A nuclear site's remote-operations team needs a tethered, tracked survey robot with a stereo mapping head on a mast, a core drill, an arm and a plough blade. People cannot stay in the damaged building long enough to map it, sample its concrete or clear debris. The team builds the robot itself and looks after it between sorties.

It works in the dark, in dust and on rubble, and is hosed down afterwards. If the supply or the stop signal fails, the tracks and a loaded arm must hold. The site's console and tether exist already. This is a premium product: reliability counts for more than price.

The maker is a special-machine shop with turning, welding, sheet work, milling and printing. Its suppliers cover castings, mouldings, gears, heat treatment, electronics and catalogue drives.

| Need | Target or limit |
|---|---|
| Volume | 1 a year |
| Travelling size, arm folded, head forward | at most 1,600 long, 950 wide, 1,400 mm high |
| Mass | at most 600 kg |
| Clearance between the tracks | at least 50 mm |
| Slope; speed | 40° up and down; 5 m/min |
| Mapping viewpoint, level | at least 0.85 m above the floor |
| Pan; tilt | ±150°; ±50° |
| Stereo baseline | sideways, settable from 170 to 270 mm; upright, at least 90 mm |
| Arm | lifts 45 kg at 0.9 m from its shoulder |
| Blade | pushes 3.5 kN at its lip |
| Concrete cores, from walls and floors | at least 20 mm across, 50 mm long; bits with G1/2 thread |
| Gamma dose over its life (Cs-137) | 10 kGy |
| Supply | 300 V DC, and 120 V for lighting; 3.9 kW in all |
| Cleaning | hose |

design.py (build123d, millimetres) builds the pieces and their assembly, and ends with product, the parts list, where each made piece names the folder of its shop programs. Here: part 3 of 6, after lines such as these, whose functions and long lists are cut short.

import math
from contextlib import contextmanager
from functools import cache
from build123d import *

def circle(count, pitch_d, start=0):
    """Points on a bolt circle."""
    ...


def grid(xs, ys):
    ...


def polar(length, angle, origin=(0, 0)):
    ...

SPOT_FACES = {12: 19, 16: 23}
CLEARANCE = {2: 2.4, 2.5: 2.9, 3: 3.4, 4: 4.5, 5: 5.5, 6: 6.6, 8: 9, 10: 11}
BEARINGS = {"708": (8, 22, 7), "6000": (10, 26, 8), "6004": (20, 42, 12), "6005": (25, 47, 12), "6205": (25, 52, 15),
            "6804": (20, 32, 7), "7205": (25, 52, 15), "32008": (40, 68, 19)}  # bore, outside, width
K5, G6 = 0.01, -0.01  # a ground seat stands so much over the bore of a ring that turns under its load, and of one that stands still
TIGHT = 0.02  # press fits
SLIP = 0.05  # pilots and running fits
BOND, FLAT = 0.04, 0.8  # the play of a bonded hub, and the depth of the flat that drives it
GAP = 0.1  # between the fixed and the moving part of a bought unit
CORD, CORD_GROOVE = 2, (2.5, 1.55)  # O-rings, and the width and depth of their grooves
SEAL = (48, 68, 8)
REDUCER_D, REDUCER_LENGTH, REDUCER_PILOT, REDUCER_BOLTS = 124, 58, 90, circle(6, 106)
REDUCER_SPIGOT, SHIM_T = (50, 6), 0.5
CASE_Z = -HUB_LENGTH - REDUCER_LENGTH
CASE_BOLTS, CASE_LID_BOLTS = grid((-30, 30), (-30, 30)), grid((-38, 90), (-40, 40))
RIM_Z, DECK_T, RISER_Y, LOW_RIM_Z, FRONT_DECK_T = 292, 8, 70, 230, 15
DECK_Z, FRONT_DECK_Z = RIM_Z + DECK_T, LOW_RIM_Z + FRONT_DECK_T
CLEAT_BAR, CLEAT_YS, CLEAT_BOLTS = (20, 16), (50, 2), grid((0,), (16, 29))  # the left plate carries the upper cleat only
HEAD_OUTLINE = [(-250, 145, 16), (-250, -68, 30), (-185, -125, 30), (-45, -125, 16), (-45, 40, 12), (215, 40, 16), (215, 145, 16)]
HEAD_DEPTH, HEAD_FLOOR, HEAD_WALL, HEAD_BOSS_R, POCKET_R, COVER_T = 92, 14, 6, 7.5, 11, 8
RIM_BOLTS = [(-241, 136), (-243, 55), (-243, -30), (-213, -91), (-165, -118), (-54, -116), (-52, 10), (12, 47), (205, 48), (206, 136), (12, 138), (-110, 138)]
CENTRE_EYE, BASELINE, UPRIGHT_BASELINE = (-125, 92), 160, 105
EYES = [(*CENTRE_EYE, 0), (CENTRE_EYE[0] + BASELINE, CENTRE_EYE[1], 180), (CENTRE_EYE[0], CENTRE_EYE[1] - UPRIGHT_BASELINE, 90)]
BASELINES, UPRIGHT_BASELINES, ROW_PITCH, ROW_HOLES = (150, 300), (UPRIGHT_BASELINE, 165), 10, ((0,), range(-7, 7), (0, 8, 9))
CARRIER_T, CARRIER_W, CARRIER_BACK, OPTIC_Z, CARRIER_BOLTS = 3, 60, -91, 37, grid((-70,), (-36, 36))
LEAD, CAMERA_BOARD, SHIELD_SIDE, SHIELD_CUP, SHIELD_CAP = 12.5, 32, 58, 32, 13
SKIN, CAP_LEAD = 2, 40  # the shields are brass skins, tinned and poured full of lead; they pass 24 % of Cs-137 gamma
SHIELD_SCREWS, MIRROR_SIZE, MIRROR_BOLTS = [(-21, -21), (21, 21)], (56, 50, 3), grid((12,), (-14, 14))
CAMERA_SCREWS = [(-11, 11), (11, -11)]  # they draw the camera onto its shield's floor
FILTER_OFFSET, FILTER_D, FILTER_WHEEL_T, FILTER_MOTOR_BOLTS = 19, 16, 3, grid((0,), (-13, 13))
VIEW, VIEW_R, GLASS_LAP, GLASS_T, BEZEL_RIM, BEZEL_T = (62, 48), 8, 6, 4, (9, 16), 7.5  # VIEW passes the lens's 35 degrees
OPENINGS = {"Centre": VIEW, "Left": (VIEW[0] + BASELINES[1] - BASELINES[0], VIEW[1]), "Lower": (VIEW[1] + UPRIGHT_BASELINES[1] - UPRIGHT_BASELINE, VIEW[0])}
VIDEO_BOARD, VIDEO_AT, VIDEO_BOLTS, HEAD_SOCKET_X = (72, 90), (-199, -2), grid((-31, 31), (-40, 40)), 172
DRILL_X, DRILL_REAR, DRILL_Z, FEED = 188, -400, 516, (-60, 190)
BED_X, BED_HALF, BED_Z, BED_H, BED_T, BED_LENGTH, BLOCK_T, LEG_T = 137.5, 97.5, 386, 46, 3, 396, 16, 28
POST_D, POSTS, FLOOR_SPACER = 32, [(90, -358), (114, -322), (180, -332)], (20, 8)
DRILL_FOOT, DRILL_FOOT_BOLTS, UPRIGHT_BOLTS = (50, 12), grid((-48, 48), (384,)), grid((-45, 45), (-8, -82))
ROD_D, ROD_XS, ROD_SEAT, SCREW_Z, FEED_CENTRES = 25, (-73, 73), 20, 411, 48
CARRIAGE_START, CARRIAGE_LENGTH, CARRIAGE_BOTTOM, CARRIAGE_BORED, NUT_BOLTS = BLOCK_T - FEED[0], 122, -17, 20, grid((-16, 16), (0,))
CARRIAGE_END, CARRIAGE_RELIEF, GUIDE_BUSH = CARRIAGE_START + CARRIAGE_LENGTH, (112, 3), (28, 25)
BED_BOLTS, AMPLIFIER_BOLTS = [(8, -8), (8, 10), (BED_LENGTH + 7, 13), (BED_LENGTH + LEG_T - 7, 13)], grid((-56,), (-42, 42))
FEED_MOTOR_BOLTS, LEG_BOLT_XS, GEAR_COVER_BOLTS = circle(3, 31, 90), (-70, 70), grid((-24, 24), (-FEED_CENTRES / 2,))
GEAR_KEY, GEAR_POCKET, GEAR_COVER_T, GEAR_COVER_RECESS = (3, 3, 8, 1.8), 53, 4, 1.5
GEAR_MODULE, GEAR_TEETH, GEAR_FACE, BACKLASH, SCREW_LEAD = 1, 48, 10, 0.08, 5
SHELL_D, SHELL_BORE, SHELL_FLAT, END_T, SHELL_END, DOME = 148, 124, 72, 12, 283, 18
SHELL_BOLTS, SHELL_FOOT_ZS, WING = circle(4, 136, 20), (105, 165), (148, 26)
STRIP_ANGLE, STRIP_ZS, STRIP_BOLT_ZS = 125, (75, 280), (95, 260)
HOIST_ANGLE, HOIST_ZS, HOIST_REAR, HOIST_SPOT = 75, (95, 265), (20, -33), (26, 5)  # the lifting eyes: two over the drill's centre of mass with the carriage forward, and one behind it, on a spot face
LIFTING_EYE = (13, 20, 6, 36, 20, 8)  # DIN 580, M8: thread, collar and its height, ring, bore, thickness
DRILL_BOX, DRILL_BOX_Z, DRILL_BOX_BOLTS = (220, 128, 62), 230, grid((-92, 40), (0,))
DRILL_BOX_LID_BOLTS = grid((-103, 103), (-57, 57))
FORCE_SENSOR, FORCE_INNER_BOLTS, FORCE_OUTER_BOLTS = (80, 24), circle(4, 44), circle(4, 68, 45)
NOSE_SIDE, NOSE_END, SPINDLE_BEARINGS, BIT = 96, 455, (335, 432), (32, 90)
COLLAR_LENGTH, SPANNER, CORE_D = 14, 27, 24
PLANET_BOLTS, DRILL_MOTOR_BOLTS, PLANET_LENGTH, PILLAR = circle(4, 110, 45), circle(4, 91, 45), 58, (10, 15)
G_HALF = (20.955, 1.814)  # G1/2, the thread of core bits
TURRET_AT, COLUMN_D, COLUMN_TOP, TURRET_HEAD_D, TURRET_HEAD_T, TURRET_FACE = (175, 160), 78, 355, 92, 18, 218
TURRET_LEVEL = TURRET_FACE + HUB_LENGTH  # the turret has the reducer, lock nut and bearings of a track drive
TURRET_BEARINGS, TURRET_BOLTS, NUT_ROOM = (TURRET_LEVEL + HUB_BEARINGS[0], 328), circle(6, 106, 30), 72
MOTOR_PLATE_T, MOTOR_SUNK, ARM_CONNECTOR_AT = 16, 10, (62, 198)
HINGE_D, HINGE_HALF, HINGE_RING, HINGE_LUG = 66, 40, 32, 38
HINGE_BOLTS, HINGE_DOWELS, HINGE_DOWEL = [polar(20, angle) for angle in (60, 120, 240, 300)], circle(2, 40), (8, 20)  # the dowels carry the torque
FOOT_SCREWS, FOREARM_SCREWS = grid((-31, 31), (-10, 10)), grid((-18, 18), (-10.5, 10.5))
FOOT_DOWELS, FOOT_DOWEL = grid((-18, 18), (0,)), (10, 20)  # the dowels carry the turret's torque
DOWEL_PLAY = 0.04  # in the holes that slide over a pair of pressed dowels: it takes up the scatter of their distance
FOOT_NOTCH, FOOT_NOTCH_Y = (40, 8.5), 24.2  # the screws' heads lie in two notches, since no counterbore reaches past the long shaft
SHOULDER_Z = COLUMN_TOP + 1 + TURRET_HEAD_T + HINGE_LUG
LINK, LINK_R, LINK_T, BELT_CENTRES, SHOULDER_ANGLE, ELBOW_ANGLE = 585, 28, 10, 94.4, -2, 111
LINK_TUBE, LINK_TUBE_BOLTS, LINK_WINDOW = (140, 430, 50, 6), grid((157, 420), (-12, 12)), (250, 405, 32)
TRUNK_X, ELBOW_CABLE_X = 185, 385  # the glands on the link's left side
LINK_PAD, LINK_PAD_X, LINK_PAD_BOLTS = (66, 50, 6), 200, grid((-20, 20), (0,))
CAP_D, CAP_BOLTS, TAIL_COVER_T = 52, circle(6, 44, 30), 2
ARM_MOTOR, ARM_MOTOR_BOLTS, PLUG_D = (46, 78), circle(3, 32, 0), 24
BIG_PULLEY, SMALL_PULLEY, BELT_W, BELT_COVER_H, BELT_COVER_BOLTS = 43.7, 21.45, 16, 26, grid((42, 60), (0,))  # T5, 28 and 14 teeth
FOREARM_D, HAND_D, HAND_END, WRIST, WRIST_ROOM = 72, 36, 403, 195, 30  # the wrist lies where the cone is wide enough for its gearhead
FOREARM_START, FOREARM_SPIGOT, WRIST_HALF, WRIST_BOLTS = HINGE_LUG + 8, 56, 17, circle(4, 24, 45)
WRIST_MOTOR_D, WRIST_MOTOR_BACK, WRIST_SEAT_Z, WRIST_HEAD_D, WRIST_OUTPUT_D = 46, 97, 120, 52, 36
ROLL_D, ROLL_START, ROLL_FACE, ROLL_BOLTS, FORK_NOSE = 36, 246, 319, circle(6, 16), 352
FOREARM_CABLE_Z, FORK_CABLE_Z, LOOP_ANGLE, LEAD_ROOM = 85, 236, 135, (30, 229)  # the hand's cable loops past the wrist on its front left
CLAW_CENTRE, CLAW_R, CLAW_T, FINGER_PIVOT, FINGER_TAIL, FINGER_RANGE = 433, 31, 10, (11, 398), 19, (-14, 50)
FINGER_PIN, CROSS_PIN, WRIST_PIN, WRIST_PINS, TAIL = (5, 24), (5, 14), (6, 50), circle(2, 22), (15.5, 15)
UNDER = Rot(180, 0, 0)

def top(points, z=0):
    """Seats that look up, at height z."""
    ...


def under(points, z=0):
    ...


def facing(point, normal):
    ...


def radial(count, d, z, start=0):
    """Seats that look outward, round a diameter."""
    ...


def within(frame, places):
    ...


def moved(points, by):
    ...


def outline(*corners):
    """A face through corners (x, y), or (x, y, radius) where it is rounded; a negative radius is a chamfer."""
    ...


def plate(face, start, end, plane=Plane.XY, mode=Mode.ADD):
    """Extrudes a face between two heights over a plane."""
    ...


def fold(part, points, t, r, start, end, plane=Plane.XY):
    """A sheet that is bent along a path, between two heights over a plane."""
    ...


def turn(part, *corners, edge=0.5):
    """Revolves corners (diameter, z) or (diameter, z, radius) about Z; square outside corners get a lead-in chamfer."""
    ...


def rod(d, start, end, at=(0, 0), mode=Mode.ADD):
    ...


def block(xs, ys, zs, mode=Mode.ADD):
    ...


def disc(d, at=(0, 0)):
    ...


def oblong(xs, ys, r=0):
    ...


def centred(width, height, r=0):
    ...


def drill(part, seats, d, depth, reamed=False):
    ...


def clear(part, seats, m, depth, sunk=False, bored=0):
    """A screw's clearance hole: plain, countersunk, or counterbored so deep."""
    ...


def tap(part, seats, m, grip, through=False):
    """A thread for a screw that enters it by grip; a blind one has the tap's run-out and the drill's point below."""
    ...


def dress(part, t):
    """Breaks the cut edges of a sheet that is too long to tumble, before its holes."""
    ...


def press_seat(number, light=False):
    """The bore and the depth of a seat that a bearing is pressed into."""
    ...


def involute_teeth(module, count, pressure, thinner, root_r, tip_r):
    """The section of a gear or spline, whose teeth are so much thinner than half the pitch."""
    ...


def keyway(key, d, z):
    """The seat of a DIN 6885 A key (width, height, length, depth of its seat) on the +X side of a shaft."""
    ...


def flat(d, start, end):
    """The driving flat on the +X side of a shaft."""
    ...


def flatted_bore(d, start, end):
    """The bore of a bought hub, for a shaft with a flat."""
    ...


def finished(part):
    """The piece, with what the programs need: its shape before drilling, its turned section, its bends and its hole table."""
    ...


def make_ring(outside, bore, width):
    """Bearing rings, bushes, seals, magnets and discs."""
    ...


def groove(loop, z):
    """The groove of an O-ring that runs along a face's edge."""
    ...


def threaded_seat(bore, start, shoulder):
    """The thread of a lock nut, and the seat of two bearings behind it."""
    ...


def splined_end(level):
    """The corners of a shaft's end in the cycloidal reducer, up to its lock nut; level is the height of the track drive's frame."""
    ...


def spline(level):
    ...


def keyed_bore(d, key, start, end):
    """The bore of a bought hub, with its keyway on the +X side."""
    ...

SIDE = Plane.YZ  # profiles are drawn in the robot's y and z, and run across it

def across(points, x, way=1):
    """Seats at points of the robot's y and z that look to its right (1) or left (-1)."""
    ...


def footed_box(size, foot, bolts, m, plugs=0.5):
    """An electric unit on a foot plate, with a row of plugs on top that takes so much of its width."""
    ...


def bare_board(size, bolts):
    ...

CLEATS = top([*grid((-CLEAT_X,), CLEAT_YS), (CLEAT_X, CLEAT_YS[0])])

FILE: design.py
WINDOWS = {"Centre": Pos(*CENTRE_EYE), "Left": Pos(CENTRE_EYE[0] + sum(BASELINES) / 2, CENTRE_EYE[1]),
           "Lower": Pos(CENTRE_EYE[0], CENTRE_EYE[1] - sum(UPRIGHT_BASELINES) / 2) * Rot(0, 0, 90)}

CARRIERS = [Pos(x, y, HEAD_FLOOR) * Rot(0, 0, angle) for x, y, angle in EYES]  # X from each camera to its mirror
HEAD_SOCKET = facing((HEAD_SOCKET_X, HEAD_OUTLINE[5][1], HEAD_DEPTH / 2), (0, -1, 0))
CAMERA = Plane((CARRIER_BACK, 0, OPTIC_Z), x_dir=(0, 1, 0), z_dir=(1, 0, 0)).location
RAMP = Pos(0, 0, OPTIC_Z) * Rot(0, -45, 0) * Pos(0, 0, -MIRROR_SIZE[2] - LEAD)
FILTER_Z = SHIELD_CUP + SHIELD_CAP + 16


@cache
def head_pocket():
    """The housing's inside: an even wall with a boss at each cover screw, rounded for the cutter."""
    room = offset(outline(*HEAD_OUTLINE), -HEAD_WALL) - [disc(2 * HEAD_BOSS_R, at) for at in RIM_BOLTS]
    return offset(offset(room.faces()[0], -POCKET_R), POCKET_R).faces()[0]


@cache
def head_seal_line():
    return offset(head_pocket(), HEAD_WALL / 2).faces()[0]


def window_line(name, margin):
    """A window's opening, grown by a margin."""
    length, width = OPENINGS[name]
    return centred(length + 2 * margin, width + 2 * margin, VIEW_R + margin)


def bezel_bolts(name):
    length, width = OPENINGS[name]
    spans, half = math.ceil(length / 75), width / 2 + BEZEL_RIM[1] - 4.5
    return grid([round((k / spans - 0.5) * (length - 12), 1) for k in range(spans + 1)], (-half, half))


@cache
def make_head_housing():
    """The rows of tapped holes set the stereo baseline. Every screw's hole is blind."""
    rows = [carrier * Pos(x + k * ROW_PITCH, y) for carrier, steps in zip(CARRIERS, ROW_HOLES) for k in steps for x, y in CARRIER_BOLTS]
    pocket, seal = head_pocket(), head_seal_line()
    with BuildPart() as housing:
        plate(outline(*HEAD_OUTLINE), 0, HEAD_DEPTH)
        plate(pocket, HEAD_FLOOR, HEAD_DEPTH, mode=Mode.SUBTRACT)
        groove(seal, HEAD_DEPTH)
        tap(housing, top(RIM_BOLTS, HEAD_DEPTH), 4, 8)
        tap(housing, rows, 4, 7)
        tap(housing, top(moved(VIDEO_BOLTS, VIDEO_AT), HEAD_FLOOR), 3, 6)
        tap(housing, [cleat * seat for cleat in CLEATS for seat in under(CLEAT_BOLTS)], 5, 9)
        tap(housing, [HEAD_SOCKET], 16, HEAD_WALL, through=True)
    return finished(housing)


@cache
def make_head_cleat():
    """It stays on the head; the head comes off the yoke by one screw in each cleat."""
    width, height = CLEAT_BAR
    with BuildPart() as cleat:
        block((-width / 2, width / 2), (-8, 36), (-height, 0))
        clear(cleat, top(CLEAT_BOLTS), 5, height)
        tap(cleat, across([(0, -height / 2)], width / 2), 6, width, through=True)
    return finished(cleat)


@cache
def make_head_cover():
    with BuildPart() as cover:
        plate(outline(*HEAD_OUTLINE) - [at * window_line(name, 0) for name, at in WINDOWS.items()], 0, COVER_T)
        for name, at in WINDOWS.items():
            groove(at * window_line(name, GLASS_LAP / 2), COVER_T)
        clear(cover, top(RIM_BOLTS, COVER_T), 4, COVER_T)
        tap(cover, [at * seat for name, at in WINDOWS.items() for seat in top(bezel_bolts(name), COVER_T)], 3, 4.5)
    return finished(cover)


def bezel(name):
    """Its rebate holds the glass down on the O-ring."""
    length, width = OPENINGS[name]
    with BuildPart() as frame:
        plate(centred(length + 2 * BEZEL_RIM[0], width + 2 * BEZEL_RIM[1], BEZEL_RIM[1]) - window_line(name, 0), 0, BEZEL_T)
        plate(window_line(name, GLASS_LAP + 0.2), 0, GLASS_T + GAP, mode=Mode.SUBTRACT)
        clear(frame, top(bezel_bolts(name), BEZEL_T), 3, BEZEL_T, sunk=True)
    return finished(frame)


def make_centre_bezel():
    return bezel("Centre")


def make_left_bezel():
    return bezel("Left")


def make_lower_bezel():
    return bezel("Lower")


@cache
def make_window(name):
    with BuildPart() as window:
        plate(window_line(name, GLASS_LAP), GAP, GAP + GLASS_T)
    return window.part


@cache
def make_glass(d, t, z=0):
    with BuildPart() as glass:
        rod(d, z, z + t)
    return glass.part


@cache
def make_camera_carrier():
    """One strip: a back wall for the camera's shield, a foot, and the 45 degree seat of the mirror."""
    back, knee = CARRIER_BACK - CARRIER_T, (MIRROR_SIZE[2] + LEAD + CARRIER_T) * math.sqrt(2) - OPTIC_Z
    with BuildPart() as carrier:
        fold(carrier, [(back, OPTIC_Z + SHIELD_SIDE / 2), (back, 0), (knee, 0), polar(62, 45, (knee, 0))], CARRIER_T, 4, -CARRIER_W / 2, CARRIER_W / 2, Plane.XZ)
        plate(Pos(CARRIER_BOLTS[0][0], 0) * centred(20, 84, 4), 0, CARRIER_T)
        clear(carrier, top(CARRIER_BOLTS, CARRIER_T) + within(CAMERA, top(SHIELD_SCREWS)) + within(RAMP, top(MIRROR_BOLTS)), 4, CARRIER_T)
    return finished(carrier)


CAMERA_OUTLET = facing((0, SHIELD_SIDE / 2, LEAD + 5), (0, 1, 0))


def cup_room():
    return centred(SHIELD_SIDE - 2 * SKIN, SHIELD_SIDE - 2 * SKIN, 12 - SKIN)


def mirror_room():
    """Two ribs stand in it, for the screws."""
    room = centred(MIRROR_SIZE[0] - 2 * SKIN, MIRROR_SIZE[1] - 2 * SKIN) - [oblong((x - 4.5, x + 4.5), sorted((y - math.copysign(4.5, y), 3 * y)), 4.5) for x, y in MIRROR_BOLTS]
    return offset(offset(room.faces()[0], -3.5), 3.5).faces()[0]


@cache
def make_camera_shield():
    with BuildPart() as cup:
        plate(centred(SHIELD_SIDE, SHIELD_SIDE, 12), 0, SHIELD_CUP)
        plate(cup_room(), SKIN, SHIELD_CUP, mode=Mode.SUBTRACT)
        clear(cup, under(SHIELD_SCREWS), 4, SKIN)
        clear(cup, under(CAMERA_SCREWS), 3, SKIN, sunk=True)
        drill(cup, [CAMERA_OUTLET], 5, SKIN)
    return finished(cup)


@cache
def make_camera_lead():
    """Poured round a block of the camera's size, and round pins that stand in the skin's holes."""
    room = cup_room()
    with BuildPart() as lead:
        plate(room, SKIN, SHIELD_CUP)
        plate(centred(CAMERA_BOARD + 0.4, CAMERA_BOARD + 0.4, 3.5), LEAD, SHIELD_CUP, mode=Mode.SUBTRACT)
        clear(lead, under(SHIELD_SCREWS), 4, SHIELD_CUP)
        clear(lead, under(CAMERA_SCREWS), 3, LEAD)
        drill(lead, [CAMERA_OUTLET], 5, 13)
    return lead.part


@cache
def make_cap_lead():
    return make_ring(CAP_LEAD, 14.5, SHIELD_CAP - SKIN)


@cache
def make_mirror_lead():
    room = mirror_room()
    with BuildPart() as lead:
        plate(room, SKIN, LEAD)
    return lead.part


@cache
def make_shield_cap():
    with BuildPart() as cap:
        plate(centred(SHIELD_SIDE, SHIELD_SIDE, 12), 0, SHIELD_CAP)
        rod(CAP_LEAD, 0, SHIELD_CAP - SKIN, mode=Mode.SUBTRACT)
        drill(cap, top([(0, 0)], SHIELD_CAP), 14.5, SKIN)
        tap(cap, top(SHIELD_SCREWS, SHIELD_CAP), 4, SHIELD_CAP, through=True)
        tap(cap, top(moved(FILTER_MOTOR_BOLTS, (-FILTER_OFFSET, 0)), SHIELD_CAP), 2.5, 5)
    return finished(cap)


@cache
def make_board_camera():
    with BuildPart() as camera:
        plate(centred(CAMERA_BOARD, CAMERA_BOARD, 3.5), LEAD, SHIELD_CUP - GAP)
        turn(camera, (0, LEAD), (14, LEAD), (14, FILTER_Z - 2), (9, FILTER_Z - 2), (9, FILTER_Z - 4), (0, FILTER_Z - 4), edge=0)
        tap(camera, under(CAMERA_SCREWS, LEAD), 3, 5)
    return finished(camera)


@cache
def make_mirror_shield():
    room = mirror_room()
    with BuildPart() as slab:
        plate(centred(*MIRROR_SIZE[:2], 1), 0, LEAD)
        plate(room, SKIN, LEAD, mode=Mode.SUBTRACT)
        tap(slab, under(MIRROR_BOLTS), 4, 5)
    return finished(slab)


@cache
def make_mirror():
    with BuildPart() as mirror:
        plate(centred(*MIRROR_SIZE[:2]), 0, MIRROR_SIZE[2])
    return mirror.part


@cache
def make_filter_motor():
    with BuildPart() as motor:
        rod(20, 0, 14)
        plate(centred(7, 33, 3.5), 0, 1)
        rod(3 + GAP, 2, 14, mode=Mode.SUBTRACT)
        clear(motor, top(FILTER_MOTOR_BOLTS, 1), 2.5, 1)
    return motor.part


@cache
def make_filter_motor_shaft():
    with BuildPart() as shaft:
        rod(3 + TIGHT, 2 + GAP, 16 + FILTER_WHEEL_T)
    return shaft.part


FILTER_SEATS = circle(3, 2 * FILTER_OFFSET)


@cache
def make_filter_wheel():
    with BuildPart() as wheel:
        with BuildSketch():
            Circle(13)
            with Locations(FILTER_SEATS):
                Circle(FILTER_D / 2 + 2.5)
                Circle(FILTER_D / 2 + 0.1, mode=Mode.SUBTRACT)
        extrude(amount=FILTER_WHEEL_T)
        drill(wheel, top([(0, 0)], FILTER_WHEEL_T), 3, FILTER_WHEEL_T, reamed=True)
    return finished(wheel)


@cache
def make_video_board():
    return bare_board(VIDEO_BOARD, VIDEO_BOLTS)


# ---------------------------------------------------------------- core drill: bed and feed
# In the bed's frame Z runs forward along the ball screw, and Y is up.
BED_BOTTOM = BED_Z - SCREW_Z
BLOCK_HALF = BED_HALF - BED_T
LEG_FACE, GEAR_FLOOR = BED_LENGTH + LEG_T, BED_LENGTH + BLOCK_T
GEAR_AXES = [(0, 0), (0, -FEED_CENTRES)]
RODS = grid(ROD_XS, (0,))
FEED_MOTOR = Pos(0, -FEED_CENTRES, BED_LENGTH)
POST_SEATS = [facing((BED_X - x, BED_BOTTOM + BED_T, y - DRILL_REAR), (0, 1, 0)) for x, y in POSTS]
CARRIAGE_TOP = DRILL_Z - SHELL_FLAT - SCREW_Z
CARRIAGE_SEATS = [facing((BED_X - DRILL_X, CARRIAGE_BOTTOM, z), (0, -1, 0)) for z in SHELL_FOOT_ZS]


def bed_seats(bolts, half):
    return [facing((way * half, y, z), (way, 0, 0)) for way in (1, -1) for z, y in bolts]


@cache
def make_post():
    """A spacer. Its screw is reached from above, with the carriage run forward."""
    with BuildPart() as post:
        turn(post, (CLEARANCE[8], 0), (POST_D, 0), (POST_D, BED_Z - DECK_Z), (CLEARANCE[8], BED_Z - DECK_Z))
    return finished(post)


@cache
def make_floor_spacer():
    """Four of them carry the upright drill, with its gear cover 4 clear of the deck and of its sunk screws."""
    d, length = FLOOR_SPACER
    with BuildPart() as spacer:
        turn(spacer, (CLEARANCE[8], 0), (d, 0), (d, length), (CLEARANCE[8], length))
    return finished(spacer)


@cache
def make_drill_bed():
    """A channel whose floor is cut back at the front, for the feed motor."""
    rim, cut = BED_BOTTOM + BED_H, BED_LENGTH - 110
    with BuildPart() as bed:
        fold(bed, [(-BED_HALF, rim), (-BED_HALF, BED_BOTTOM), (BED_HALF, BED_BOTTOM), (BED_HALF, rim)], BED_T, 4, 0, LEG_FACE)
        plate(outline((BED_BOTTOM - 1, cut), (BED_BOTTOM + 9, cut), (0, LEG_FACE), (BED_BOTTOM - 1, LEG_FACE)), -BED_HALF, BED_HALF, SIDE, Mode.SUBTRACT)
        dress(bed, BED_T)
        clear(bed, POST_SEATS, 8, BED_T)
        clear(bed, bed_seats(BED_BOLTS, BED_HALF), 5, BED_T)
    return finished(bed)


@cache
def make_end_block():
    """Its angular contact bearing takes the thrust of drilling."""
    seat, width = press_seat("708")
    with BuildPart() as end:
        plate(oblong((-BLOCK_HALF, BLOCK_HALF), (BED_BOTTOM + BED_T, BED_BOTTOM + BED_H), 5), 0, BLOCK_T)
        drill(end, top(RODS, BLOCK_T), ROD_D, 10, reamed=True)
        drill(end, top([(0, 0)], BLOCK_T), 16, width + 2)
        drill(end, top([(0, 0)], BLOCK_T), seat, width, reamed=True)
        tap(end, bed_seats(BED_BOLTS[:2], BLOCK_HALF), 5, 7)
    return finished(end)


@cache
def make_drill_leg():
    """The front end block, carried down to its foot; it holds the feed motor, and houses the gears. For floors the drill stands on this block's face,
    so both rods are pressed in, and drawn onto the floors of their seats by a screw each."""
    seat, width = press_seat("6000")
    foot = DECK_Z + DRILL_FOOT[1] - SCREW_Z
    with BuildPart() as leg:
        plate(oblong((-BLOCK_HALF, BLOCK_HALF), (foot, 30), 5), BED_LENGTH, LEG_FACE)
        for at in GEAR_AXES:
            rod(GEAR_POCKET, GEAR_FLOOR, LEG_FACE, at, Mode.SUBTRACT)
        drill(leg, under(RODS, BED_LENGTH), ROD_D - 2 * TIGHT, ROD_SEAT, reamed=True)
        clear(leg, top(RODS, LEG_FACE), 10, LEG_T - ROD_SEAT, sunk=True)
        clear(leg, under(UPRIGHT_BOLTS, BED_LENGTH), 8, LEG_T)
        drill(leg, under(GEAR_AXES, BED_LENGTH), 20, BLOCK_T)
        drill(leg, under([(0, 0)], BED_LENGTH), seat, width, reamed=True)
        clear(leg, within(FEED_MOTOR, top(FEED_MOTOR_BOLTS, BLOCK_T)), 4, BLOCK_T, sunk=True)
        tap(leg, top(GEAR_COVER_BOLTS, LEG_FACE), 4, 8)
        tap(leg, bed_seats(BED_BOLTS[2:], BLOCK_HALF), 5, 7)
        tap(leg, [facing((x, foot, BED_LENGTH + LEG_T / 2), (0, -1, 0)) for x in LEG_BOLT_XS], 8, 13)
    return finished(leg)


ON_DECK = Pos(0, DECK_Z - SCREW_Z) * Rot(-90, 0, 0) * Rot(0, 0, 180)  # in the bed's frame: Z up from the deck, Y forward
LEG_SCREWS = grid(LEG_BOLT_XS, (BED_LENGTH + LEG_T / 2,))


@cache
def make_drill_foot():
    width, height = DRILL_FOOT
    with BuildPart() as foot:
        block((-BLOCK_HALF, BLOCK_HALF), (LEG_FACE - width, LEG_FACE), (0, height))
        clear(foot, under(LEG_SCREWS), 8, height, sunk=True)
        clear(foot, top(DRILL_FOOT_BOLTS, height), 8, height)
    return finished(foot)


@cache
def make_guide_rod():
    with BuildPart() as guide:
        turn(guide, (0, BLOCK_T - 10), (ROD_D - 0.02, BLOCK_T - 10), (ROD_D - 0.02, BED_LENGTH + ROD_SEAT), (0, BED_LENGTH + ROD_SEAT))
        tap(guide, top([(0, 0)], BED_LENGTH + ROD_SEAT), 10, 22)
    return finished(guide)


@cache
def make_carriage():
    """The relief in its underside passes the heads of the posts' screws."""
    width, depth = CARRIAGE_RELIEF
    with BuildPart() as carriage:
        block((3 - BLOCK_HALF, BLOCK_HALF - 3), (CARRIAGE_BOTTOM, CARRIAGE_TOP), (CARRIAGE_START, CARRIAGE_END))
        block((-width / 2, width / 2), (CARRIAGE_BOTTOM, CARRIAGE_BOTTOM + depth), (CARRIAGE_START, CARRIAGE_END), Mode.SUBTRACT)
        drill(carriage, top([(0, 0)], CARRIAGE_END), 17, CARRIAGE_LENGTH)
        drill(carriage, top(RODS, CARRIAGE_END), GUIDE_BUSH[0], CARRIAGE_LENGTH, reamed=True)
        drill(carriage, top([(0, 0)], CARRIAGE_END), 24, 25, reamed=True)
        tap(carriage, top(NUT_BOLTS, CARRIAGE_END), 4, 9)
        clear(carriage, CARRIAGE_SEATS, 8, CARRIAGE_TOP - CARRIAGE_BOTTOM, bored=CARRIAGE_BORED)
    return finished(carriage)


@cache
def make_ball_screw():
    rear, tip = BLOCK_T - BEARINGS["708"][2], GEAR_FLOOR + 2 + GEAR_FACE
    with BuildPart() as screw:
        turn(screw, (0, rear), (8 + K5 / 2, rear), (8 + K5 / 2, BLOCK_T), (12, BLOCK_T), (12, BED_LENGTH), (10 + K5 / 2, BED_LENGTH), (10 + K5 / 2, GEAR_FLOOR + 2),
             (10 - BOND, GEAR_FLOOR + 2), (10 - BOND, tip), (0, tip), edge=0)
        keyway(GEAR_KEY, 10, tip - GEAR_FACE / 2)
    return screw.part


@cache
def make_ball_nut():
    flange = BED_LENGTH - FEED[1] - CARRIAGE_END
    with BuildPart() as nut:
        rod(24 - SLIP, -24, 0)
        plate(centred(42, 28, 8), 0, flange)
        rod(12 + GAP, -24, flange, mode=Mode.SUBTRACT)
        clear(nut, top(NUT_BOLTS, flange), 4, flange, bored=4.5)
    return nut.part


@cache
def make_gearmotor(d, length, bolts, shaft_d):
    """Gearhead, motor, and the cap over brake and resolver, behind the face z = 0."""
    with BuildPart() as motor:
        turn(motor, (shaft_d + GAP, 0), (d, 0), (d, -0.4 * length), (d - 3, -0.4 * length), (d - 3, -0.72 * length), (d, -0.72 * length), (d, -length, 2), (0, -length),
             (0, -20), (shaft_d + GAP, -20), edge=0)
        tap(motor, top(bolts), 4, 9)
    return finished(motor)


@cache
def make_output_shaft(d, length):
    with BuildPart() as shaft:
        rod(d, GAP - 20, length)
        flat(d, 1, length)
    return shaft.part


@cache
def make_feed_motor_shaft():
    tip = BLOCK_T + 2 + GEAR_FACE
    with BuildPart() as shaft:
        rod(10 - BOND, GAP - 20, tip)
        keyway(GEAR_KEY, 10, tip - GEAR_FACE / 2)
    return shaft.part


def make_feed_motor():
    return make_gearmotor(40, 100, tuple(FEED_MOTOR_BOLTS), 10)


@cache
def make_feed_gear():
    pitch_r = GEAR_MODULE * GEAR_TEETH / 2
    root_r, tip_r = pitch_r - 1.25 * GEAR_MODULE, pitch_r + GEAR_MODULE
    with BuildPart() as gear:
        turn(gear, (10, 0), (2 * tip_r, 0), (2 * tip_r, GEAR_FACE), (10, GEAR_FACE), edge=0)
        plate(involute_teeth(GEAR_MODULE, GEAR_TEETH, 20, BACKLASH, root_r, tip_r + 0.1), 0, GEAR_FACE, mode=Mode.INTERSECT)
        keyed_bore(10, GEAR_KEY, 0, GEAR_FACE)
    return finished(gear)


@cache
def make_gear_cover():
    with BuildPart() as cover:
        plate(oblong((-30, 30), (-FEED_CENTRES - 30, 30), 30), 0, GEAR_COVER_T)
        for at in GEAR_AXES:
            rod(GEAR_POCKET, 0, GEAR_COVER_RECESS, at, Mode.SUBTRACT)
        clear(cover, top(GEAR_COVER_BOLTS, GEAR_COVER_T), 4, GEAR_COVER_T, sunk=True)
    return finished(cover)


# ---------------------------------------------------------------- core drill: shell, drive and spindle
DRILL = Plane((DRILL_X, DRILL_REAR, DRILL_Z), x_dir=(-1, 0, 0), z_dir=(0, 1, 0)).location
STRIP = Rot(0, 0, STRIP_ANGLE) * Plane((SHELL_FLAT, 0, 0), x_dir=(0, 0, 1), z_dir=(1, 0, 0)).location
HOIST_SEATS = within(Rot(0, 0, HOIST_ANGLE) * Plane((SHELL_FLAT, 0, 0), x_dir=(0, 0, 1), z_dir=(1, 0, 0)).location, top(grid(HOIST_ZS, (0,))))
REAR_HOIST = Pos(*HOIST_REAR, HOIST_SPOT[1] - DOME) * UNDER * Rot(0, 0, 90)
ON_SHELL = Plane((SHELL_FLAT, 0, DRILL_BOX_Z), x_dir=(0, 0, 1), z_dir=(1, 0, 0)).location
BULKHEAD_FACE = SHELL_END + END_T
SENSOR_FACE = BULKHEAD_FACE + FORCE_SENSOR[1]
PLANET_FACE = BULKHEAD_FACE + 1 - PILLAR[1]
MOTOR_FACE = PLANET_FACE - PLANET_LENGTH
SPINDLE_KEY, SPINDLE_END = (6, 6, 20, 3.5), SHELL_END - 25
SPINDLE_KEY_Z, SPINDLE_COLLAR = SPINDLE_END + 12, NOSE_END + COLLAR_LENGTH
SENSOR_LEAD_Z, BOX_LEAD, BOX_LEAD_D = 307, [(-18, 0)], 24


@cache
def make_drill_shell():
    """A thick tube with four flats: for the carriage, the rubbing strip, the electronics box and two lifting eyes."""
    wall = SHELL_FLAT - SHELL_BORE / 2 + 1
    with BuildPart() as shell:
        plate(disc(SHELL_D) - disc(SHELL_BORE), END_T, SHELL_END)
        for angle in (0, HOIST_ANGLE, STRIP_ANGLE, 270):
            with Locations(Rot(0, 0, angle)):
                block((SHELL_FLAT, SHELL_D), (-30, 30), (0, SHELL_END), Mode.SUBTRACT)
        tap(shell, top(SHELL_BOLTS, SHELL_END) + under(SHELL_BOLTS, END_T), 4, 10)
        tap(shell, [facing((0, -SHELL_FLAT, z), (0, -1, 0)) for z in SHELL_FOOT_ZS], 8, wall, through=True)
        tap(shell, within(STRIP, top(grid(STRIP_BOLT_ZS, (0,)))), 4, wall, through=True)
        tap(shell, HOIST_SEATS, 8, wall, through=True)
        tap(shell, within(ON_SHELL, top(DRILL_BOX_BOLTS)), 5, wall, through=True)
        drill(shell, within(ON_SHELL, top(BOX_LEAD)), BOX_LEAD_D, wall + 1)
    return finished(shell)


@cache
def make_drill_rear_plate():
    with BuildPart() as end:
        plate(disc(SHELL_D) + outline((0, -SHELL_D / 2), (WING[0], -SHELL_D / 2, 3), (*WING, 3), (0, WING[1])) - disc(110), 0, END_T)
        clear(end, top(SHELL_BOLTS, END_T), 4, END_T)
    return finished(end)


@cache
def make_drill_cap():
    """Solid, since the drill hangs upright from the eye in it."""
    with BuildPart() as cap:
        turn(cap, (0, 0), (SHELL_D, 0), (SHELL_D, -8), (124, -8), (84, -DOME, 60), (0, -DOME))
        clear(cap, under(SHELL_BOLTS, -8), 4, 8, sunk=True)
        drill(cap, under([HOIST_REAR], -DOME), *HOIST_SPOT)
        tap(cap, [REAR_HOIST], 8, DOME - HOIST_SPOT[1], through=True)
    return finished(cap)


@cache
def make_lifting_eye():
    """Its ring lies along X."""
    length, collar, height, ring, bore, t = LIFTING_EYE
    middle = (0, ring / 2 + 1)
    with BuildPart() as eye:
        turn(eye, (0, -length), (8, -length), (8, 0), (collar, 0), (collar, height), (0, height), edge=0)
        plate(disc(ring, middle) - disc(bore, middle), -t / 2, t / 2, Plane.XZ)
    return eye.part


@cache
def make_rubbing_strip():
    with BuildPart() as cover:
        plate(oblong(STRIP_ZS, (-19, 19), 3), 0, 6)
        clear(cover, top(grid(STRIP_BOLT_ZS, (0,)), 6), 4, 6, sunk=True)
    return finished(cover)


@cache
def make_bulkhead():
    with BuildPart() as bulkhead:
        plate(disc(SHELL_D) - disc(30), SHELL_END, BULKHEAD_FACE)
        block((SHELL_FLAT, SHELL_D), (-30, 30), (SHELL_END, BULKHEAD_FACE), Mode.SUBTRACT)
        clear(bulkhead, top(SHELL_BOLTS, BULKHEAD_FACE), 4, END_T, sunk=True)
        clear(bulkhead, under(FORCE_INNER_BOLTS, SHELL_END), 5, END_T, bored=5.5)
        drill(bulkhead, under(PLANET_BOLTS, SHELL_END), PILLAR[0] + 2, END_T)
    return finished(bulkhead)


@cache
def make_gearhead_pillar():
    """Four of them hang gearhead and motor on the spindle head, through the bulkhead: all that the bit feels passes the force sensor."""
    d, length = PILLAR
    with BuildPart() as pillar:
        turn(pillar, (CLEARANCE[5], 0), (d, 0), (d, length), (CLEARANCE[5], length), edge=0.3)
    return finished(pillar)


@cache
def make_force_sensor():
    """Its hub touches only the bulkhead, and its rim only the spindle head."""
    rim, rear, front = FORCE_SENSOR[0], BULKHEAD_FACE + 1, SENSOR_FACE - 1
    with BuildPart() as sensor:
        turn(sensor, (30, BULKHEAD_FACE), (54, BULKHEAD_FACE), (54, rear), (rim, rear), (rim, SENSOR_FACE), (56, SENSOR_FACE), (56, front), (30, front), edge=0)
        tap(sensor, under(FORCE_INNER_BOLTS, BULKHEAD_FACE), 5, 10)
        clear(sensor, under(FORCE_OUTER_BOLTS, rear), 5, SENSOR_FACE - rear, bored=6)
    return finished(sensor)


@cache
def make_spindle_head():
    """It stands on the force sensor alone, 1 mm clear of the bulkhead; a bead of soft silicone closes the gap."""
    seat, width = press_seat("7205")
    (rear, front), back, room, corners = SPINDLE_BEARINGS, BULKHEAD_FACE + 1, FORCE_SENSOR[0] + 2, 1.5 * NOSE_SIDE
    with BuildPart() as head:
        turn(head, (room, back), (corners, back), (corners, NOSE_END), (seat, NOSE_END), (seat, front), (46, front), (46, rear + width), (seat, rear + width),
             (seat, SENSOR_FACE), (room, SENSOR_FACE))
        plate(centred(NOSE_SIDE, NOSE_SIDE, 3), back, NOSE_END, mode=Mode.INTERSECT)
        drill(head, [facing((NOSE_SIDE / 2, 0, SENSOR_LEAD_Z), (1, 0, 0))], 5, 8)
        tap(head, under(FORCE_OUTER_BOLTS, SENSOR_FACE), 5, 8)
        tap(head, under(PLANET_BOLTS, back), 5, 12)
    return finished(head)


def spanner_flats(start, end):
    plate(disc(2 * SPANNER) - centred(SPANNER, 3 * SPANNER), start, end, mode=Mode.SUBTRACT)


@cache
def make_spindle():
    """M25 x 1.5 for the lock nut, and a G1/2 nose with a relief before its collar, whose flats hold it while the bit is changed."""
    bore, _, width = BEARINGS["7205"]
    nut, shoulder, collar = SPINDLE_BEARINGS[0] - 9, SPINDLE_BEARINGS[1] + width, SPINDLE_COLLAR
    with BuildPart() as spindle:
        turn(spindle, (0, SPINDLE_END), (20 - SLIP, SPINDLE_END), (20 - SLIP, nut), *threaded_seat(bore, nut, shoulder), (32, shoulder), (32, collar),
             (18, collar), (18, collar + 4), (G_HALF[0], collar + 4, 0), (G_HALF[0], collar + 18, -1.3), (0, collar + 18))
        keyway(SPINDLE_KEY, 20, SPINDLE_KEY_Z)
        spanner_flats(NOSE_END + 2, collar)
    return finished(spindle)


LIFTER_SEAT = [(CORE_D + 1.4, BIT[1] - 9), (CORE_D + 4.4, BIT[1] - 24)]  # a cone of 1 in 5 behind the crown
LIFTER_FLOAT, LIFTER_GRIP, LIFTER_LEAD_IN = 4, 0.2, (1, 1.5)


@cache
def make_core_bit():
    """It cuts dry, in pecks; the dust leaves by the crown's slots and the barrel's vents."""
    (d, length), barrel, ((_, crown), (_, step)) = BIT, BIT[0] - 1, LIFTER_SEAT
    with BuildPart() as bit:
        turn(bit, (G_HALF[0], 0), (barrel, 0), (barrel, crown), (d, crown), (d, length), (CORE_D, length), (CORE_D, crown), *LIFTER_SEAT,
             (CORE_D + 2, step), (CORE_D + 2, 22), (G_HALF[0], 22), edge=0)
        for angle in (0, 90):
            with Locations(Rot(0, 0, angle)):
                block((-d, d), (-1.5, 1.5), (crown + 1, length), Mode.SUBTRACT)
        spanner_flats(0, 12)
        drill(bit, radial(2, barrel, 28, 90), 6, 4)
    return bit.part


@cache
def make_core_lifter():
    """A split ring, drawn forward in its cone. The core enters its lead-in and pushes it back, where it has 0.8 to open and needs 0.2.
    When the feed pulls back it wedges in the cone, snaps the core off, and keeps it."""
    (small, crown), (large, step) = LIFTER_SEAT
    front, rear, bore, (flare, depth) = crown - 1, step + LIFTER_FLOAT, CORE_D - LIFTER_GRIP, LIFTER_LEAD_IN
    cone = [(small + (large - small) * (crown - z) / (crown - step), z) for z in (front, rear)]
    with BuildPart() as lifter:
        turn(lifter, (bore, front - depth), (bore + flare, front), *cone, (bore, rear), edge=0)
        block((0, CORE_D), (-1.5, 1.5), (rear, front), Mode.SUBTRACT)
    return lifter.part


@cache
def make_planetary_case():
    with BuildPart() as case:
        turn(case, (30 + GAP, MOTOR_FACE), (100, MOTOR_FACE), (100, PLANET_FACE - 8), (120, PLANET_FACE - 8), (120, PLANET_FACE), (34 + GAP, PLANET_FACE), (34 + GAP, PLANET_FACE - 3),
             (46 + GAP, PLANET_FACE - 3), (46 + GAP, MOTOR_FACE + 28), (30 + GAP, MOTOR_FACE + 28), edge=0)
        clear(case, under(PLANET_BOLTS, PLANET_FACE - 8), 5, 8)
        tap(case, under(DRILL_MOTOR_BOLTS, MOTOR_FACE), 5, 8)
    return finished(case)


@cache
def make_planetary_carrier():
    with BuildPart() as carrier:
        rod(46, MOTOR_FACE + 28 + GAP, PLANET_FACE - 3 - GAP)
        rod(34, PLANET_FACE - 4, PLANET_FACE)
        keyed_bore(20, SPINDLE_KEY, SPINDLE_END - 1, SHELL_END)
    return carrier.part


@cache
def make_planetary_sun():
    with BuildPart() as sun:
        rod(30, MOTOR_FACE + 1, MOTOR_FACE + 28)
        flatted_bore(16, MOTOR_FACE, MOTOR_FACE + 25)
    return sun.part


@cache
def make_drill_motor():
    with BuildPart() as motor:
        turn(motor, (16 + GAP, 0), (100, 0), (100, -8), (82, -8), (82, -135), (76, -135), (76, -175, 4), (0, -175), (0, -20), (16 + GAP, -20), edge=0)
        clear(motor, under(DRILL_MOTOR_BOLTS, -8), 5, 8)
    return motor.part


@cache
def make_drill_box():
    length, height, depth = DRILL_BOX
    with BuildPart() as box:
        plate(centred(length, height, 6), 0, depth)
        plate(centred(length - 12, height - 12, 20), 8, depth, mode=Mode.SUBTRACT)
        clear(box, top(DRILL_BOX_BOLTS, 8), 5, 8)
        drill(box, top(BOX_LEAD, 8), BOX_LEAD_D, 8)
        drill(box, top([(SENSOR_LEAD_Z - DRILL_BOX_Z, 0)], 8), 5, 8)
        tap(box, top(AMPLIFIER_BOLTS, 8), 4, 8, through=True)
        tap(box, top(DRILL_BOX_LID_BOLTS, depth), 4, 8)
    return finished(box)


@cache
def make_drill_box_lid():
    with BuildPart() as lid:
        plate(centred(*DRILL_BOX[:2], 6), 0, 4)
        clear(lid, top(DRILL_BOX_LID_BOLTS, 4), 4, 4)
        tap(lid, top(BOX_LEAD, 4), 25, 4, through=True)
    return finished(lid)


@cache
def make_force_amplifier():
    return footed_box((50, 70, 34), (50, 96), moved(AMPLIFIER_BOLTS, (-AMPLIFIER_BOLTS[0][0], 0)), 4)


# ---------------------------------------------------------------- arm: turret
TURRET = Pos(*TURRET_AT, 0)
TURRET_TOP = COLUMN_TOP + 1 + TURRET_HEAD_T
TURRET_DRIVE = TURRET * Pos(0, 0, TURRET_LEVEL)
TURRET_BELT = TURRET_DRIVE * Pos(0, 0, CASE_Z) * Rot(0, 0, 180) * UNDER  # Z down from the reducer's back, X inboard to the motor


def turned_round(points):
    """The lug's hole pattern, as the piece that is screwed to it sees it."""
    return [(b, a) for a, b in points]


@cache
def make_turret_housing():
    """The recess under its lower bearing leaves room for the lock nut's socket."""
    seat, width = press_seat("32008")
    (low, high), pilot, flange = TURRET_BEARINGS, TURRET_FACE + 4.5, LOW_RIM_Z - TURRET_FACE
    with BuildPart() as housing:
        turn(housing, (REDUCER_PILOT, TURRET_FACE), (REDUCER_D, TURRET_FACE), (REDUCER_D, LOW_RIM_Z), (COLUMN_D, LOW_RIM_Z), (COLUMN_D, COLUMN_TOP), (seat, COLUMN_TOP),
             (seat, high), (60, high), (60, low + width), (seat, low + width), (seat, low), (NUT_ROOM, low), (NUT_ROOM, pilot), (REDUCER_PILOT, pilot))
        tap(housing, under(TURRET_BOLTS, TURRET_FACE), 6, flange, through=True)
        tap(housing, under(REDUCER_BOLTS, TURRET_FACE), 8, flange, through=True)
    return finished(housing)

@cache
def make_turret_shaft():
    """A spline for the reducer, and M40 x 1.5 for the lock nut; its head carries the shoulder, and has two flats where the link's tail swings past."""
    bore, _, width = BEARINGS["32008"]
    nut, shoulder, head = TURRET_BEARINGS[0] - 10, TURRET_BEARINGS[1] + width, COLUMN_TOP + 1
    with BuildPart() as shaft:
        turn(shaft, *splined_end(TURRET_LEVEL), *threaded_seat(bore, nut, shoulder), (SEAL[0], shoulder), (SEAL[0], head), (TURRET_HEAD_D, head), (TURRET_HEAD_D, TURRET_TOP), (0, TURRET_TOP))
        spline(TURRET_LEVEL)
        plate(disc(2 * TURRET_HEAD_D) - centred(COLUMN_D, 3 * TURRET_HEAD_D), head, TURRET_TOP, mode=Mode.SUBTRACT)
        notch = oblong((-FOOT_NOTCH[0] / 2, FOOT_NOTCH[0] / 2), (head - 4, head + FOOT_NOTCH[1]), 3.2)
        plate(notch, FOOT_NOTCH_Y, COLUMN_D, Plane.XZ, Mode.SUBTRACT)
        plate(notch, -COLUMN_D, -FOOT_NOTCH_Y, Plane.XZ, Mode.SUBTRACT)
        clear(shaft, top(turned_round(FOOT_SCREWS), TURRET_TOP), 8, TURRET_HEAD_T - FOOT_NOTCH[1])
        drill(shaft, top(turned_round(FOOT_DOWELS), TURRET_TOP), FOOT_DOWEL[0] - TIGHT, FOOT_DOWEL[1] / 2, reamed=True)
    return finished(shaft)


@cache
def make_turret_motor_plate():
    """It lies under the reducer, and the motor stands on it; the belt is tensioned within the play of its four screws."""
    with BuildPart() as bracket:
        plate(oblong((-42, BELT_CENTRES + 30), (-42, 42), 10), 0, MOTOR_PLATE_T)
        drill(bracket, top([(0, 0)], MOTOR_PLATE_T), REDUCER_SPIGOT[0] + 1, MOTOR_PLATE_T)
        drill(bracket, under([MOTOR_AT]), ARM_MOTOR[0] + 0.5, MOTOR_SUNK)
        drill(bracket, top([MOTOR_AT], MOTOR_PLATE_T), 13, MOTOR_PLATE_T - MOTOR_SUNK)
        clear(bracket, top(CASE_BOLTS, MOTOR_PLATE_T), 6, MOTOR_PLATE_T, bored=6.5)
        clear(bracket, top(moved(ARM_MOTOR_BOLTS, MOTOR_AT), MOTOR_PLATE_T), 4, MOTOR_PLATE_T - MOTOR_SUNK, sunk=True)
    return finished(bracket)


# ---------------------------------------------------------------- arm: link, with shoulder and elbow
SHOULDER = Plane((*TURRET_AT, SHOULDER_Z), x_dir=(0, 1, 0), z_dir=(1, 0, 0)).location  # X forward, Y up
UPPER_ARM = SHOULDER * Rot(0, 0, SHOULDER_ANGLE)
LINK_ENDS = [Pos(0, 0, 0), Pos(LINK, 0, 0) * Rot(0, 0, 180)]  # X from each joint to its motor
LINK_FACE = HINGE_HALF + LINK_T
PULLEY_Z = -LINK_FACE - 1 - BELT_W - 4
MOTOR_AT, TAIL_AT, ELBOW_MOTOR_AT = (BELT_CENTRES, 0), (-BELT_CENTRES, 0), (LINK - BELT_CENTRES, 0)
DOWEL_SEATS, DOWEL_DEPTH = top(HINGE_DOWELS, HINGE_HALF) + under(HINGE_DOWELS, -HINGE_HALF), HINGE_DOWEL[1] + 1 - LINK_T


def at_both_ends(places):
    return [end * place for end in LINK_ENDS for place in places]


@cache
def make_hinge_case():
    with BuildPart() as case:
        ring = HINGE_RING / 2 + GAP
        turn(case, (12 + GAP, -HINGE_HALF), (HINGE_D, -HINGE_HALF), (HINGE_D, -ring), (50, -ring), (50, ring), (HINGE_D, ring), (HINGE_D, HINGE_HALF), (0, HINGE_HALF),
             (0, 14 + GAP), (47, 14 + GAP), (47, -14 - GAP), (12 + GAP, -14 - GAP), edge=0)
        tap(case, top(HINGE_BOLTS, HINGE_HALF) + under(HINGE_BOLTS, -HINGE_HALF), 6, 13)
        drill(case, DOWEL_SEATS, HINGE_DOWEL[0] - TIGHT, DOWEL_DEPTH)
    return finished(case)


@cache
def make_hinge_ring():
    """The output ring, with its foot toward +X."""
    with BuildPart() as ring:
        plate(disc(HINGE_D) + outline((0, -HINGE_D / 2), (HINGE_LUG - 14, -37), (HINGE_LUG, -37), (HINGE_LUG, 37), (HINGE_LUG - 14, 37), (0, HINGE_D / 2)) - disc(50 + GAP),
              -HINGE_RING / 2, HINGE_RING / 2)
        tap(ring, across(FOOT_SCREWS, HINGE_LUG), 8, 11)
        tap(ring, across(FOREARM_SCREWS, HINGE_LUG), 6, 9)
        drill(ring, across(FOOT_DOWELS, HINGE_LUG), FOOT_DOWEL[0] + DOWEL_PLAY, FOOT_DOWEL[1] / 2 + 1)
    return finished(ring)


@cache
def make_hinge_input():
    """The input shaft with its planet carrier."""
    with BuildPart() as shaft:
        turn(shaft, (0, PULLEY_Z), (10, PULLEY_Z), (10, -LINK_FACE - 1), (12, -LINK_FACE - 1), (12, -14), (47 - GAP, -14), (47 - GAP, 14), (0, 14), edge=0)
        flat(10, PULLEY_Z, -LINK_FACE - 1)
    return shaft.part


def link_blank():
    plate(oblong((-BELT_CENTRES - LINK_R, LINK + LINK_R), (-LINK_R, LINK_R), LINK_R), 0, LINK_T)
    plate(oblong(LINK_WINDOW[:2], (-LINK_WINDOW[2] / 2, LINK_WINDOW[2] / 2), 4), 0, LINK_T, mode=Mode.SUBTRACT)


def drill_link(side, plugs):
    """Z = LINK_T is the outer face."""
    clear(side, at_both_ends(top(HINGE_BOLTS, LINK_T)), 6, LINK_T, bored=6.5)
    clear(side, top(LINK_TUBE_BOLTS, LINK_T), 6, LINK_T, sunk=True)
    drill(side, at_both_ends(top(HINGE_DOWELS, LINK_T)), HINGE_DOWEL[0] + DOWEL_PLAY, LINK_T, reamed=True)
    drill(side, top(plugs, LINK_T), 16, LINK_T, reamed=True)


@cache
def make_right_link_plate():
    with BuildPart() as side:
        link_blank()
        dress(side, LINK_T)
        drill_link(side, [TAIL_AT, ELBOW_MOTOR_AT])
        tap(side, top(moved(LINK_PAD_BOLTS, (LINK_PAD_X, 0)), LINK_T), 4, LINK_T, through=True)
        tap(side, top(CAP_BOLTS + moved(CAP_BOLTS, MOTOR_AT) + moved(CAP_BOLTS, TAIL_AT), LINK_T), 3, LINK_T, through=True)
    return finished(side)


@cache
def make_left_link_plate():
    """It carries both motors, and is fitted turned over about X. Each belt is tensioned within the play of its motor's screws."""
    with BuildPart() as side:
        link_blank()
        dress(side, LINK_T)
        drill_link(side, [TAIL_AT])
        drill(side, at_both_ends(top([(0, 0), MOTOR_AT], LINK_T)), 13, LINK_T)
        tap(side, top([(TRUNK_X, 0)], LINK_T), 25, LINK_T, through=True)
        clear(side, at_both_ends(top(moved(ARM_MOTOR_BOLTS, MOTOR_AT), LINK_T)), 4, LINK_T, bored=4.5)
        tap(side, at_both_ends(top(BELT_COVER_BOLTS, LINK_T)), 4, LINK_T, through=True)
    return finished(side)


@cache
def make_link_tube():
    start, end, height, wall = LINK_TUBE
    with BuildPart() as tube:
        plate(centred(height, 2 * HINGE_HALF) - centred(height - 2 * wall, 2 * (HINGE_HALF - wall)), start, end, SIDE)
        tap(tube, top(LINK_TUBE_BOLTS, HINGE_HALF) + under(LINK_TUBE_BOLTS, -HINGE_HALF), 6, wall, through=True)
        drill(tube, under([(TRUNK_X, 0)], -HINGE_HALF), 22, wall)
        tap(tube, under([(ELBOW_CABLE_X, 0)], -HINGE_HALF), 16, wall, through=True)
    return finished(tube)


@cache
def make_link_stud():
    with BuildPart() as stud:
        turn(stud, (0, 1 - LINK_T), (16 - BOND, 1 - LINK_T), (16 - BOND, 0), (PLUG_D, 0), (PLUG_D, 4, -1), (0, 4))
    return finished(stud)


@cache
def make_link_cap():
    with BuildPart() as cap:
        turn(cap, (0, 0), (CAP_D, 0), (CAP_D, 6, -1), (38, 6), (34, 4), (0, 4))
        clear(cap, top(CAP_BOLTS, 6), 3, 6)
    return finished(cap)


@cache
def make_tail_cover():
    """It lies round the stud in the link's tail."""
    with BuildPart() as cover:
        plate(disc(CAP_D) - disc(PLUG_D + 0.5), 0, TAIL_COVER_T)
        clear(cover, top(CAP_BOLTS, TAIL_COVER_T), 3, TAIL_COVER_T)
    return finished(cover)


@cache
def make_link_pad():
    with BuildPart() as pad:
        plate(centred(*LINK_PAD[:2], 3), 0, LINK_PAD[2])
        clear(pad, top(LINK_PAD_BOLTS, LINK_PAD[2]), 4, LINK_PAD[2], sunk=True)
    return finished(pad)


def make_arm_motor():
    return make_gearmotor(*ARM_MOTOR, tuple(ARM_MOTOR_BOLTS), 8)


def pulley_seat(r):
    return facing((r, 0, BELT_W / 2 + 2), (1, 0, 0))


@cache
def make_pulley(d, bore, flanged):
    """Drawn to the tips of its teeth. Only the small one has flanges, so that the belt slides off the big one."""
    with BuildPart() as pulley:
        rod(d, 0, BELT_W + 4)
        for z in (0, BELT_W + 2.2) * flanged:
            rod(d + 4, z, z + 1.8)
        flatted_bore(bore, 0, BELT_W + 4)
        tap(pulley, [pulley_seat(d / 2)], 3, (d - bore) / 2 + FLAT, through=True)
    return finished(pulley)


def make_big_pulley():
    return make_pulley(BIG_PULLEY, 10, False)


def make_turret_pulley():
    return make_pulley(BIG_PULLEY, 15, False)


def make_small_pulley():
    return make_pulley(SMALL_PULLEY, 8, True)


@cache
def make_belt():
    lean = math.degrees(math.acos((BIG_PULLEY - SMALL_PULLEY) / 2 / BELT_CENTRES))
    with BuildPart() as belt:
        with BuildSketch():
            for back, mode in ((1.2, Mode.ADD), (0, Mode.SUBTRACT)):
                big, small = BIG_PULLEY / 2 + back, SMALL_PULLEY / 2 + back
                with BuildLine():
                    ThreePointArc(polar(big, lean), (-big, 0), polar(big, -lean))
                    Line(polar(big, -lean), polar(small, -lean, MOTOR_AT))
                    ThreePointArc(*(polar(small, angle, MOTOR_AT) for angle in (-lean, 0, lean)))
                    Line(polar(small, lean, MOTOR_AT), polar(big, lean))
                make_face(mode=mode)
        extrude(amount=BELT_W)
    return belt.part


@cache
def make_belt_cover():
    """Its screws pass through a rib between the belt's two runs."""
    with BuildPart() as cover:
        plate(oblong((-LINK_R, BELT_CENTRES + LINK_R), (-LINK_R, LINK_R), LINK_R), 0, BELT_COVER_H)
        room = LINK_R - 3
        plate(oblong((-room, BELT_CENTRES + room), (-room, room), room) - oblong((36, 66), (-5, 5), 5), 0, BELT_COVER_H - 3, mode=Mode.SUBTRACT)
        clear(cover, top(BELT_COVER_BOLTS, BELT_COVER_H), 4, BELT_COVER_H, sunk=True)
    return finished(cover)


# ---------------------------------------------------------------- arm: forearm, wrist and claw
ELBOW = UPPER_ARM * Pos(LINK, 0, 0) * Rot(0, 0, ELBOW_ANGLE)
FOREARM = ELBOW * Plane((0, 0, 0), x_dir=(0, 0, 1), z_dir=(1, 0, 0)).location  # Z from the elbow to the claw, X to the robot's right
FOREARM_END, FORK_END, HAND_START = WRIST - WRIST_ROOM, ROLL_FACE - 2, FORK_NOSE + 1
BASE_SCREWS, WRIST_SCREWS, ROLL_SCREWS, HAND_SCREWS = (4, FOREARM_START + 12, 0), (4, FOREARM_END - 16, 45), (3, ROLL_FACE - 21, 30), (6, HAND_START + 6, 30)
FINGER = Pos(FINGER_PIVOT[0], 0, FINGER_PIVOT[1]) * Rot(90, 0, 0)
EAR_R, WRIST_SEAL_Z = 21, FOREARM_END - 5
JOURNAL_FLOOR, JOURNAL_END, GRIP_BACK = ROLL_FACE + 11, HAND_START + 20, ROLL_FACE + 15
GRIP_NUT = (358, 362)


def taper(z):
    """The diameter of forearm, fork and hand: they lie on one cone."""
    return round(FOREARM_D + (HAND_D - FOREARM_D) * (z - HINGE_LUG) / (HAND_END - HINGE_LUG), 2)


FOREARM_INLET = facing((-31, 0, FOREARM_CABLE_Z), (-1, 0, 0))  # on spot faces
LOOP_OUTLET, LOOP_INLET = radial(1, 62, FOREARM_CABLE_Z, LOOP_ANGLE)[0], radial(1, 48, FORK_CABLE_Z, LOOP_ANGLE)[0]


def on_cone(screws, d=None):
    """Seats of radial screws: just under the cone, or on the diameter that they enter."""
    count, z, start = screws
    return radial(count, d or taper(z) - 0.4, z, start)


def ear_seats(x):
    return [seat for way in (1, -1) for seat in across(moved(WRIST_BOLTS, (0, WRIST)), way * x, way)]


def wrist_pin_seats(x):
    return across(moved(WRIST_PINS, (0, WRIST)), x)


@cache
def make_forearm_base():
    end, spigot = FOREARM_START + 24, FOREARM_SPIGOT - SLIP
    with BuildPart() as base:
        turn(base, (0, HINGE_LUG), (FOREARM_D, HINGE_LUG), (taper(FOREARM_START), FOREARM_START), (spigot, FOREARM_START), (spigot, end), (0, end))
        clear(base, top(turned_round(FOREARM_SCREWS), end), 6, end - HINGE_LUG, bored=21)
        tap(base, on_cone(BASE_SCREWS, spigot), 5, 9)
    return finished(base)


@cache
def make_forearm():
    """Its mouth is closed by the wrist drive's O-ring, and both cables pass through glands."""
    seat = WRIST_MOTOR_D + SLIP
    with BuildPart() as forearm:
        turn(forearm, (FOREARM_SPIGOT, FOREARM_START), (taper(FOREARM_START), FOREARM_START), (taper(FOREARM_END), FOREARM_END), (seat, FOREARM_END, -1),
             (seat, WRIST_SEAT_Z), (50, WRIST_SEAT_Z), (50, FOREARM_START + 30), (FOREARM_SPIGOT, FOREARM_START + 25))
        clear(forearm, on_cone(BASE_SCREWS), 5, 7.5, sunk=True)
        clear(forearm, on_cone(WRIST_SCREWS), 4, 8, sunk=True)
        for at, m in ((FOREARM_INLET, 16), (LOOP_OUTLET, 12)):
            drill(forearm, [at * Pos(0, 0, 3.5)], SPOT_FACES[m], 3.5)
            tap(forearm, [at], m, 8, through=True)
    return finished(forearm)


@cache
def make_wrist_drive():
    """A bevel pair turns the motor's light torque into the head, a compound planetary hinge like the shoulder's. Six planets share the load on a radius of 22:
    1060 N each at the peak of 140 Nm, or 340 N/mm2 at the roots of case-hardened teeth of module 0.8, 11 wide."""
    half, (width, depth) = WRIST_HALF - 2, CORD_GROOVE
    with BuildPart() as drive:
        with Locations(Pos(0, 0, WRIST) * Rot(0, 90, 0)):
            Cylinder(WRIST_HEAD_D / 2, 2 * half)
        fillet(drive.edges().filter_by(GeomType.CIRCLE), 4)
        block((4 - half, half - 4), (-16, 16), (FOREARM_END, WRIST))
        plate(disc(WRIST_OUTPUT_D + GAP, (0, WRIST)), -half, half, SIDE, Mode.SUBTRACT)
        rod(WRIST_MOTOR_D, WRIST_MOTOR_BACK, FOREARM_END)
        plate(disc(WRIST_MOTOR_D + 2) - disc(WRIST_MOTOR_D - 2 * depth), WRIST_SEAL_Z - width / 2, WRIST_SEAL_Z + width / 2, mode=Mode.SUBTRACT)
        tap(drive, on_cone(WRIST_SCREWS, WRIST_MOTOR_D), 4, 5)
    return finished(drive)


@cache
def make_wrist_seal():
    """Drawn free, on the floor of its groove."""
    with BuildPart() as ring:
        with Locations((0, 0, WRIST_SEAL_Z)):
            Torus(WRIST_MOTOR_D / 2 - CORD_GROOVE[1] + CORD / 2, CORD / 2)
    return ring.part


@cache
def make_wrist_output():
    with BuildPart() as output:
        plate(disc(WRIST_OUTPUT_D, (0, WRIST)), -WRIST_HALF, WRIST_HALF, SIDE)
        tap(output, ear_seats(WRIST_HALF), 4, 7)
        drill(output, wrist_pin_seats(WRIST_HALF), WRIST_PIN[0] + TIGHT, 2 * WRIST_HALF)
    return finished(output)
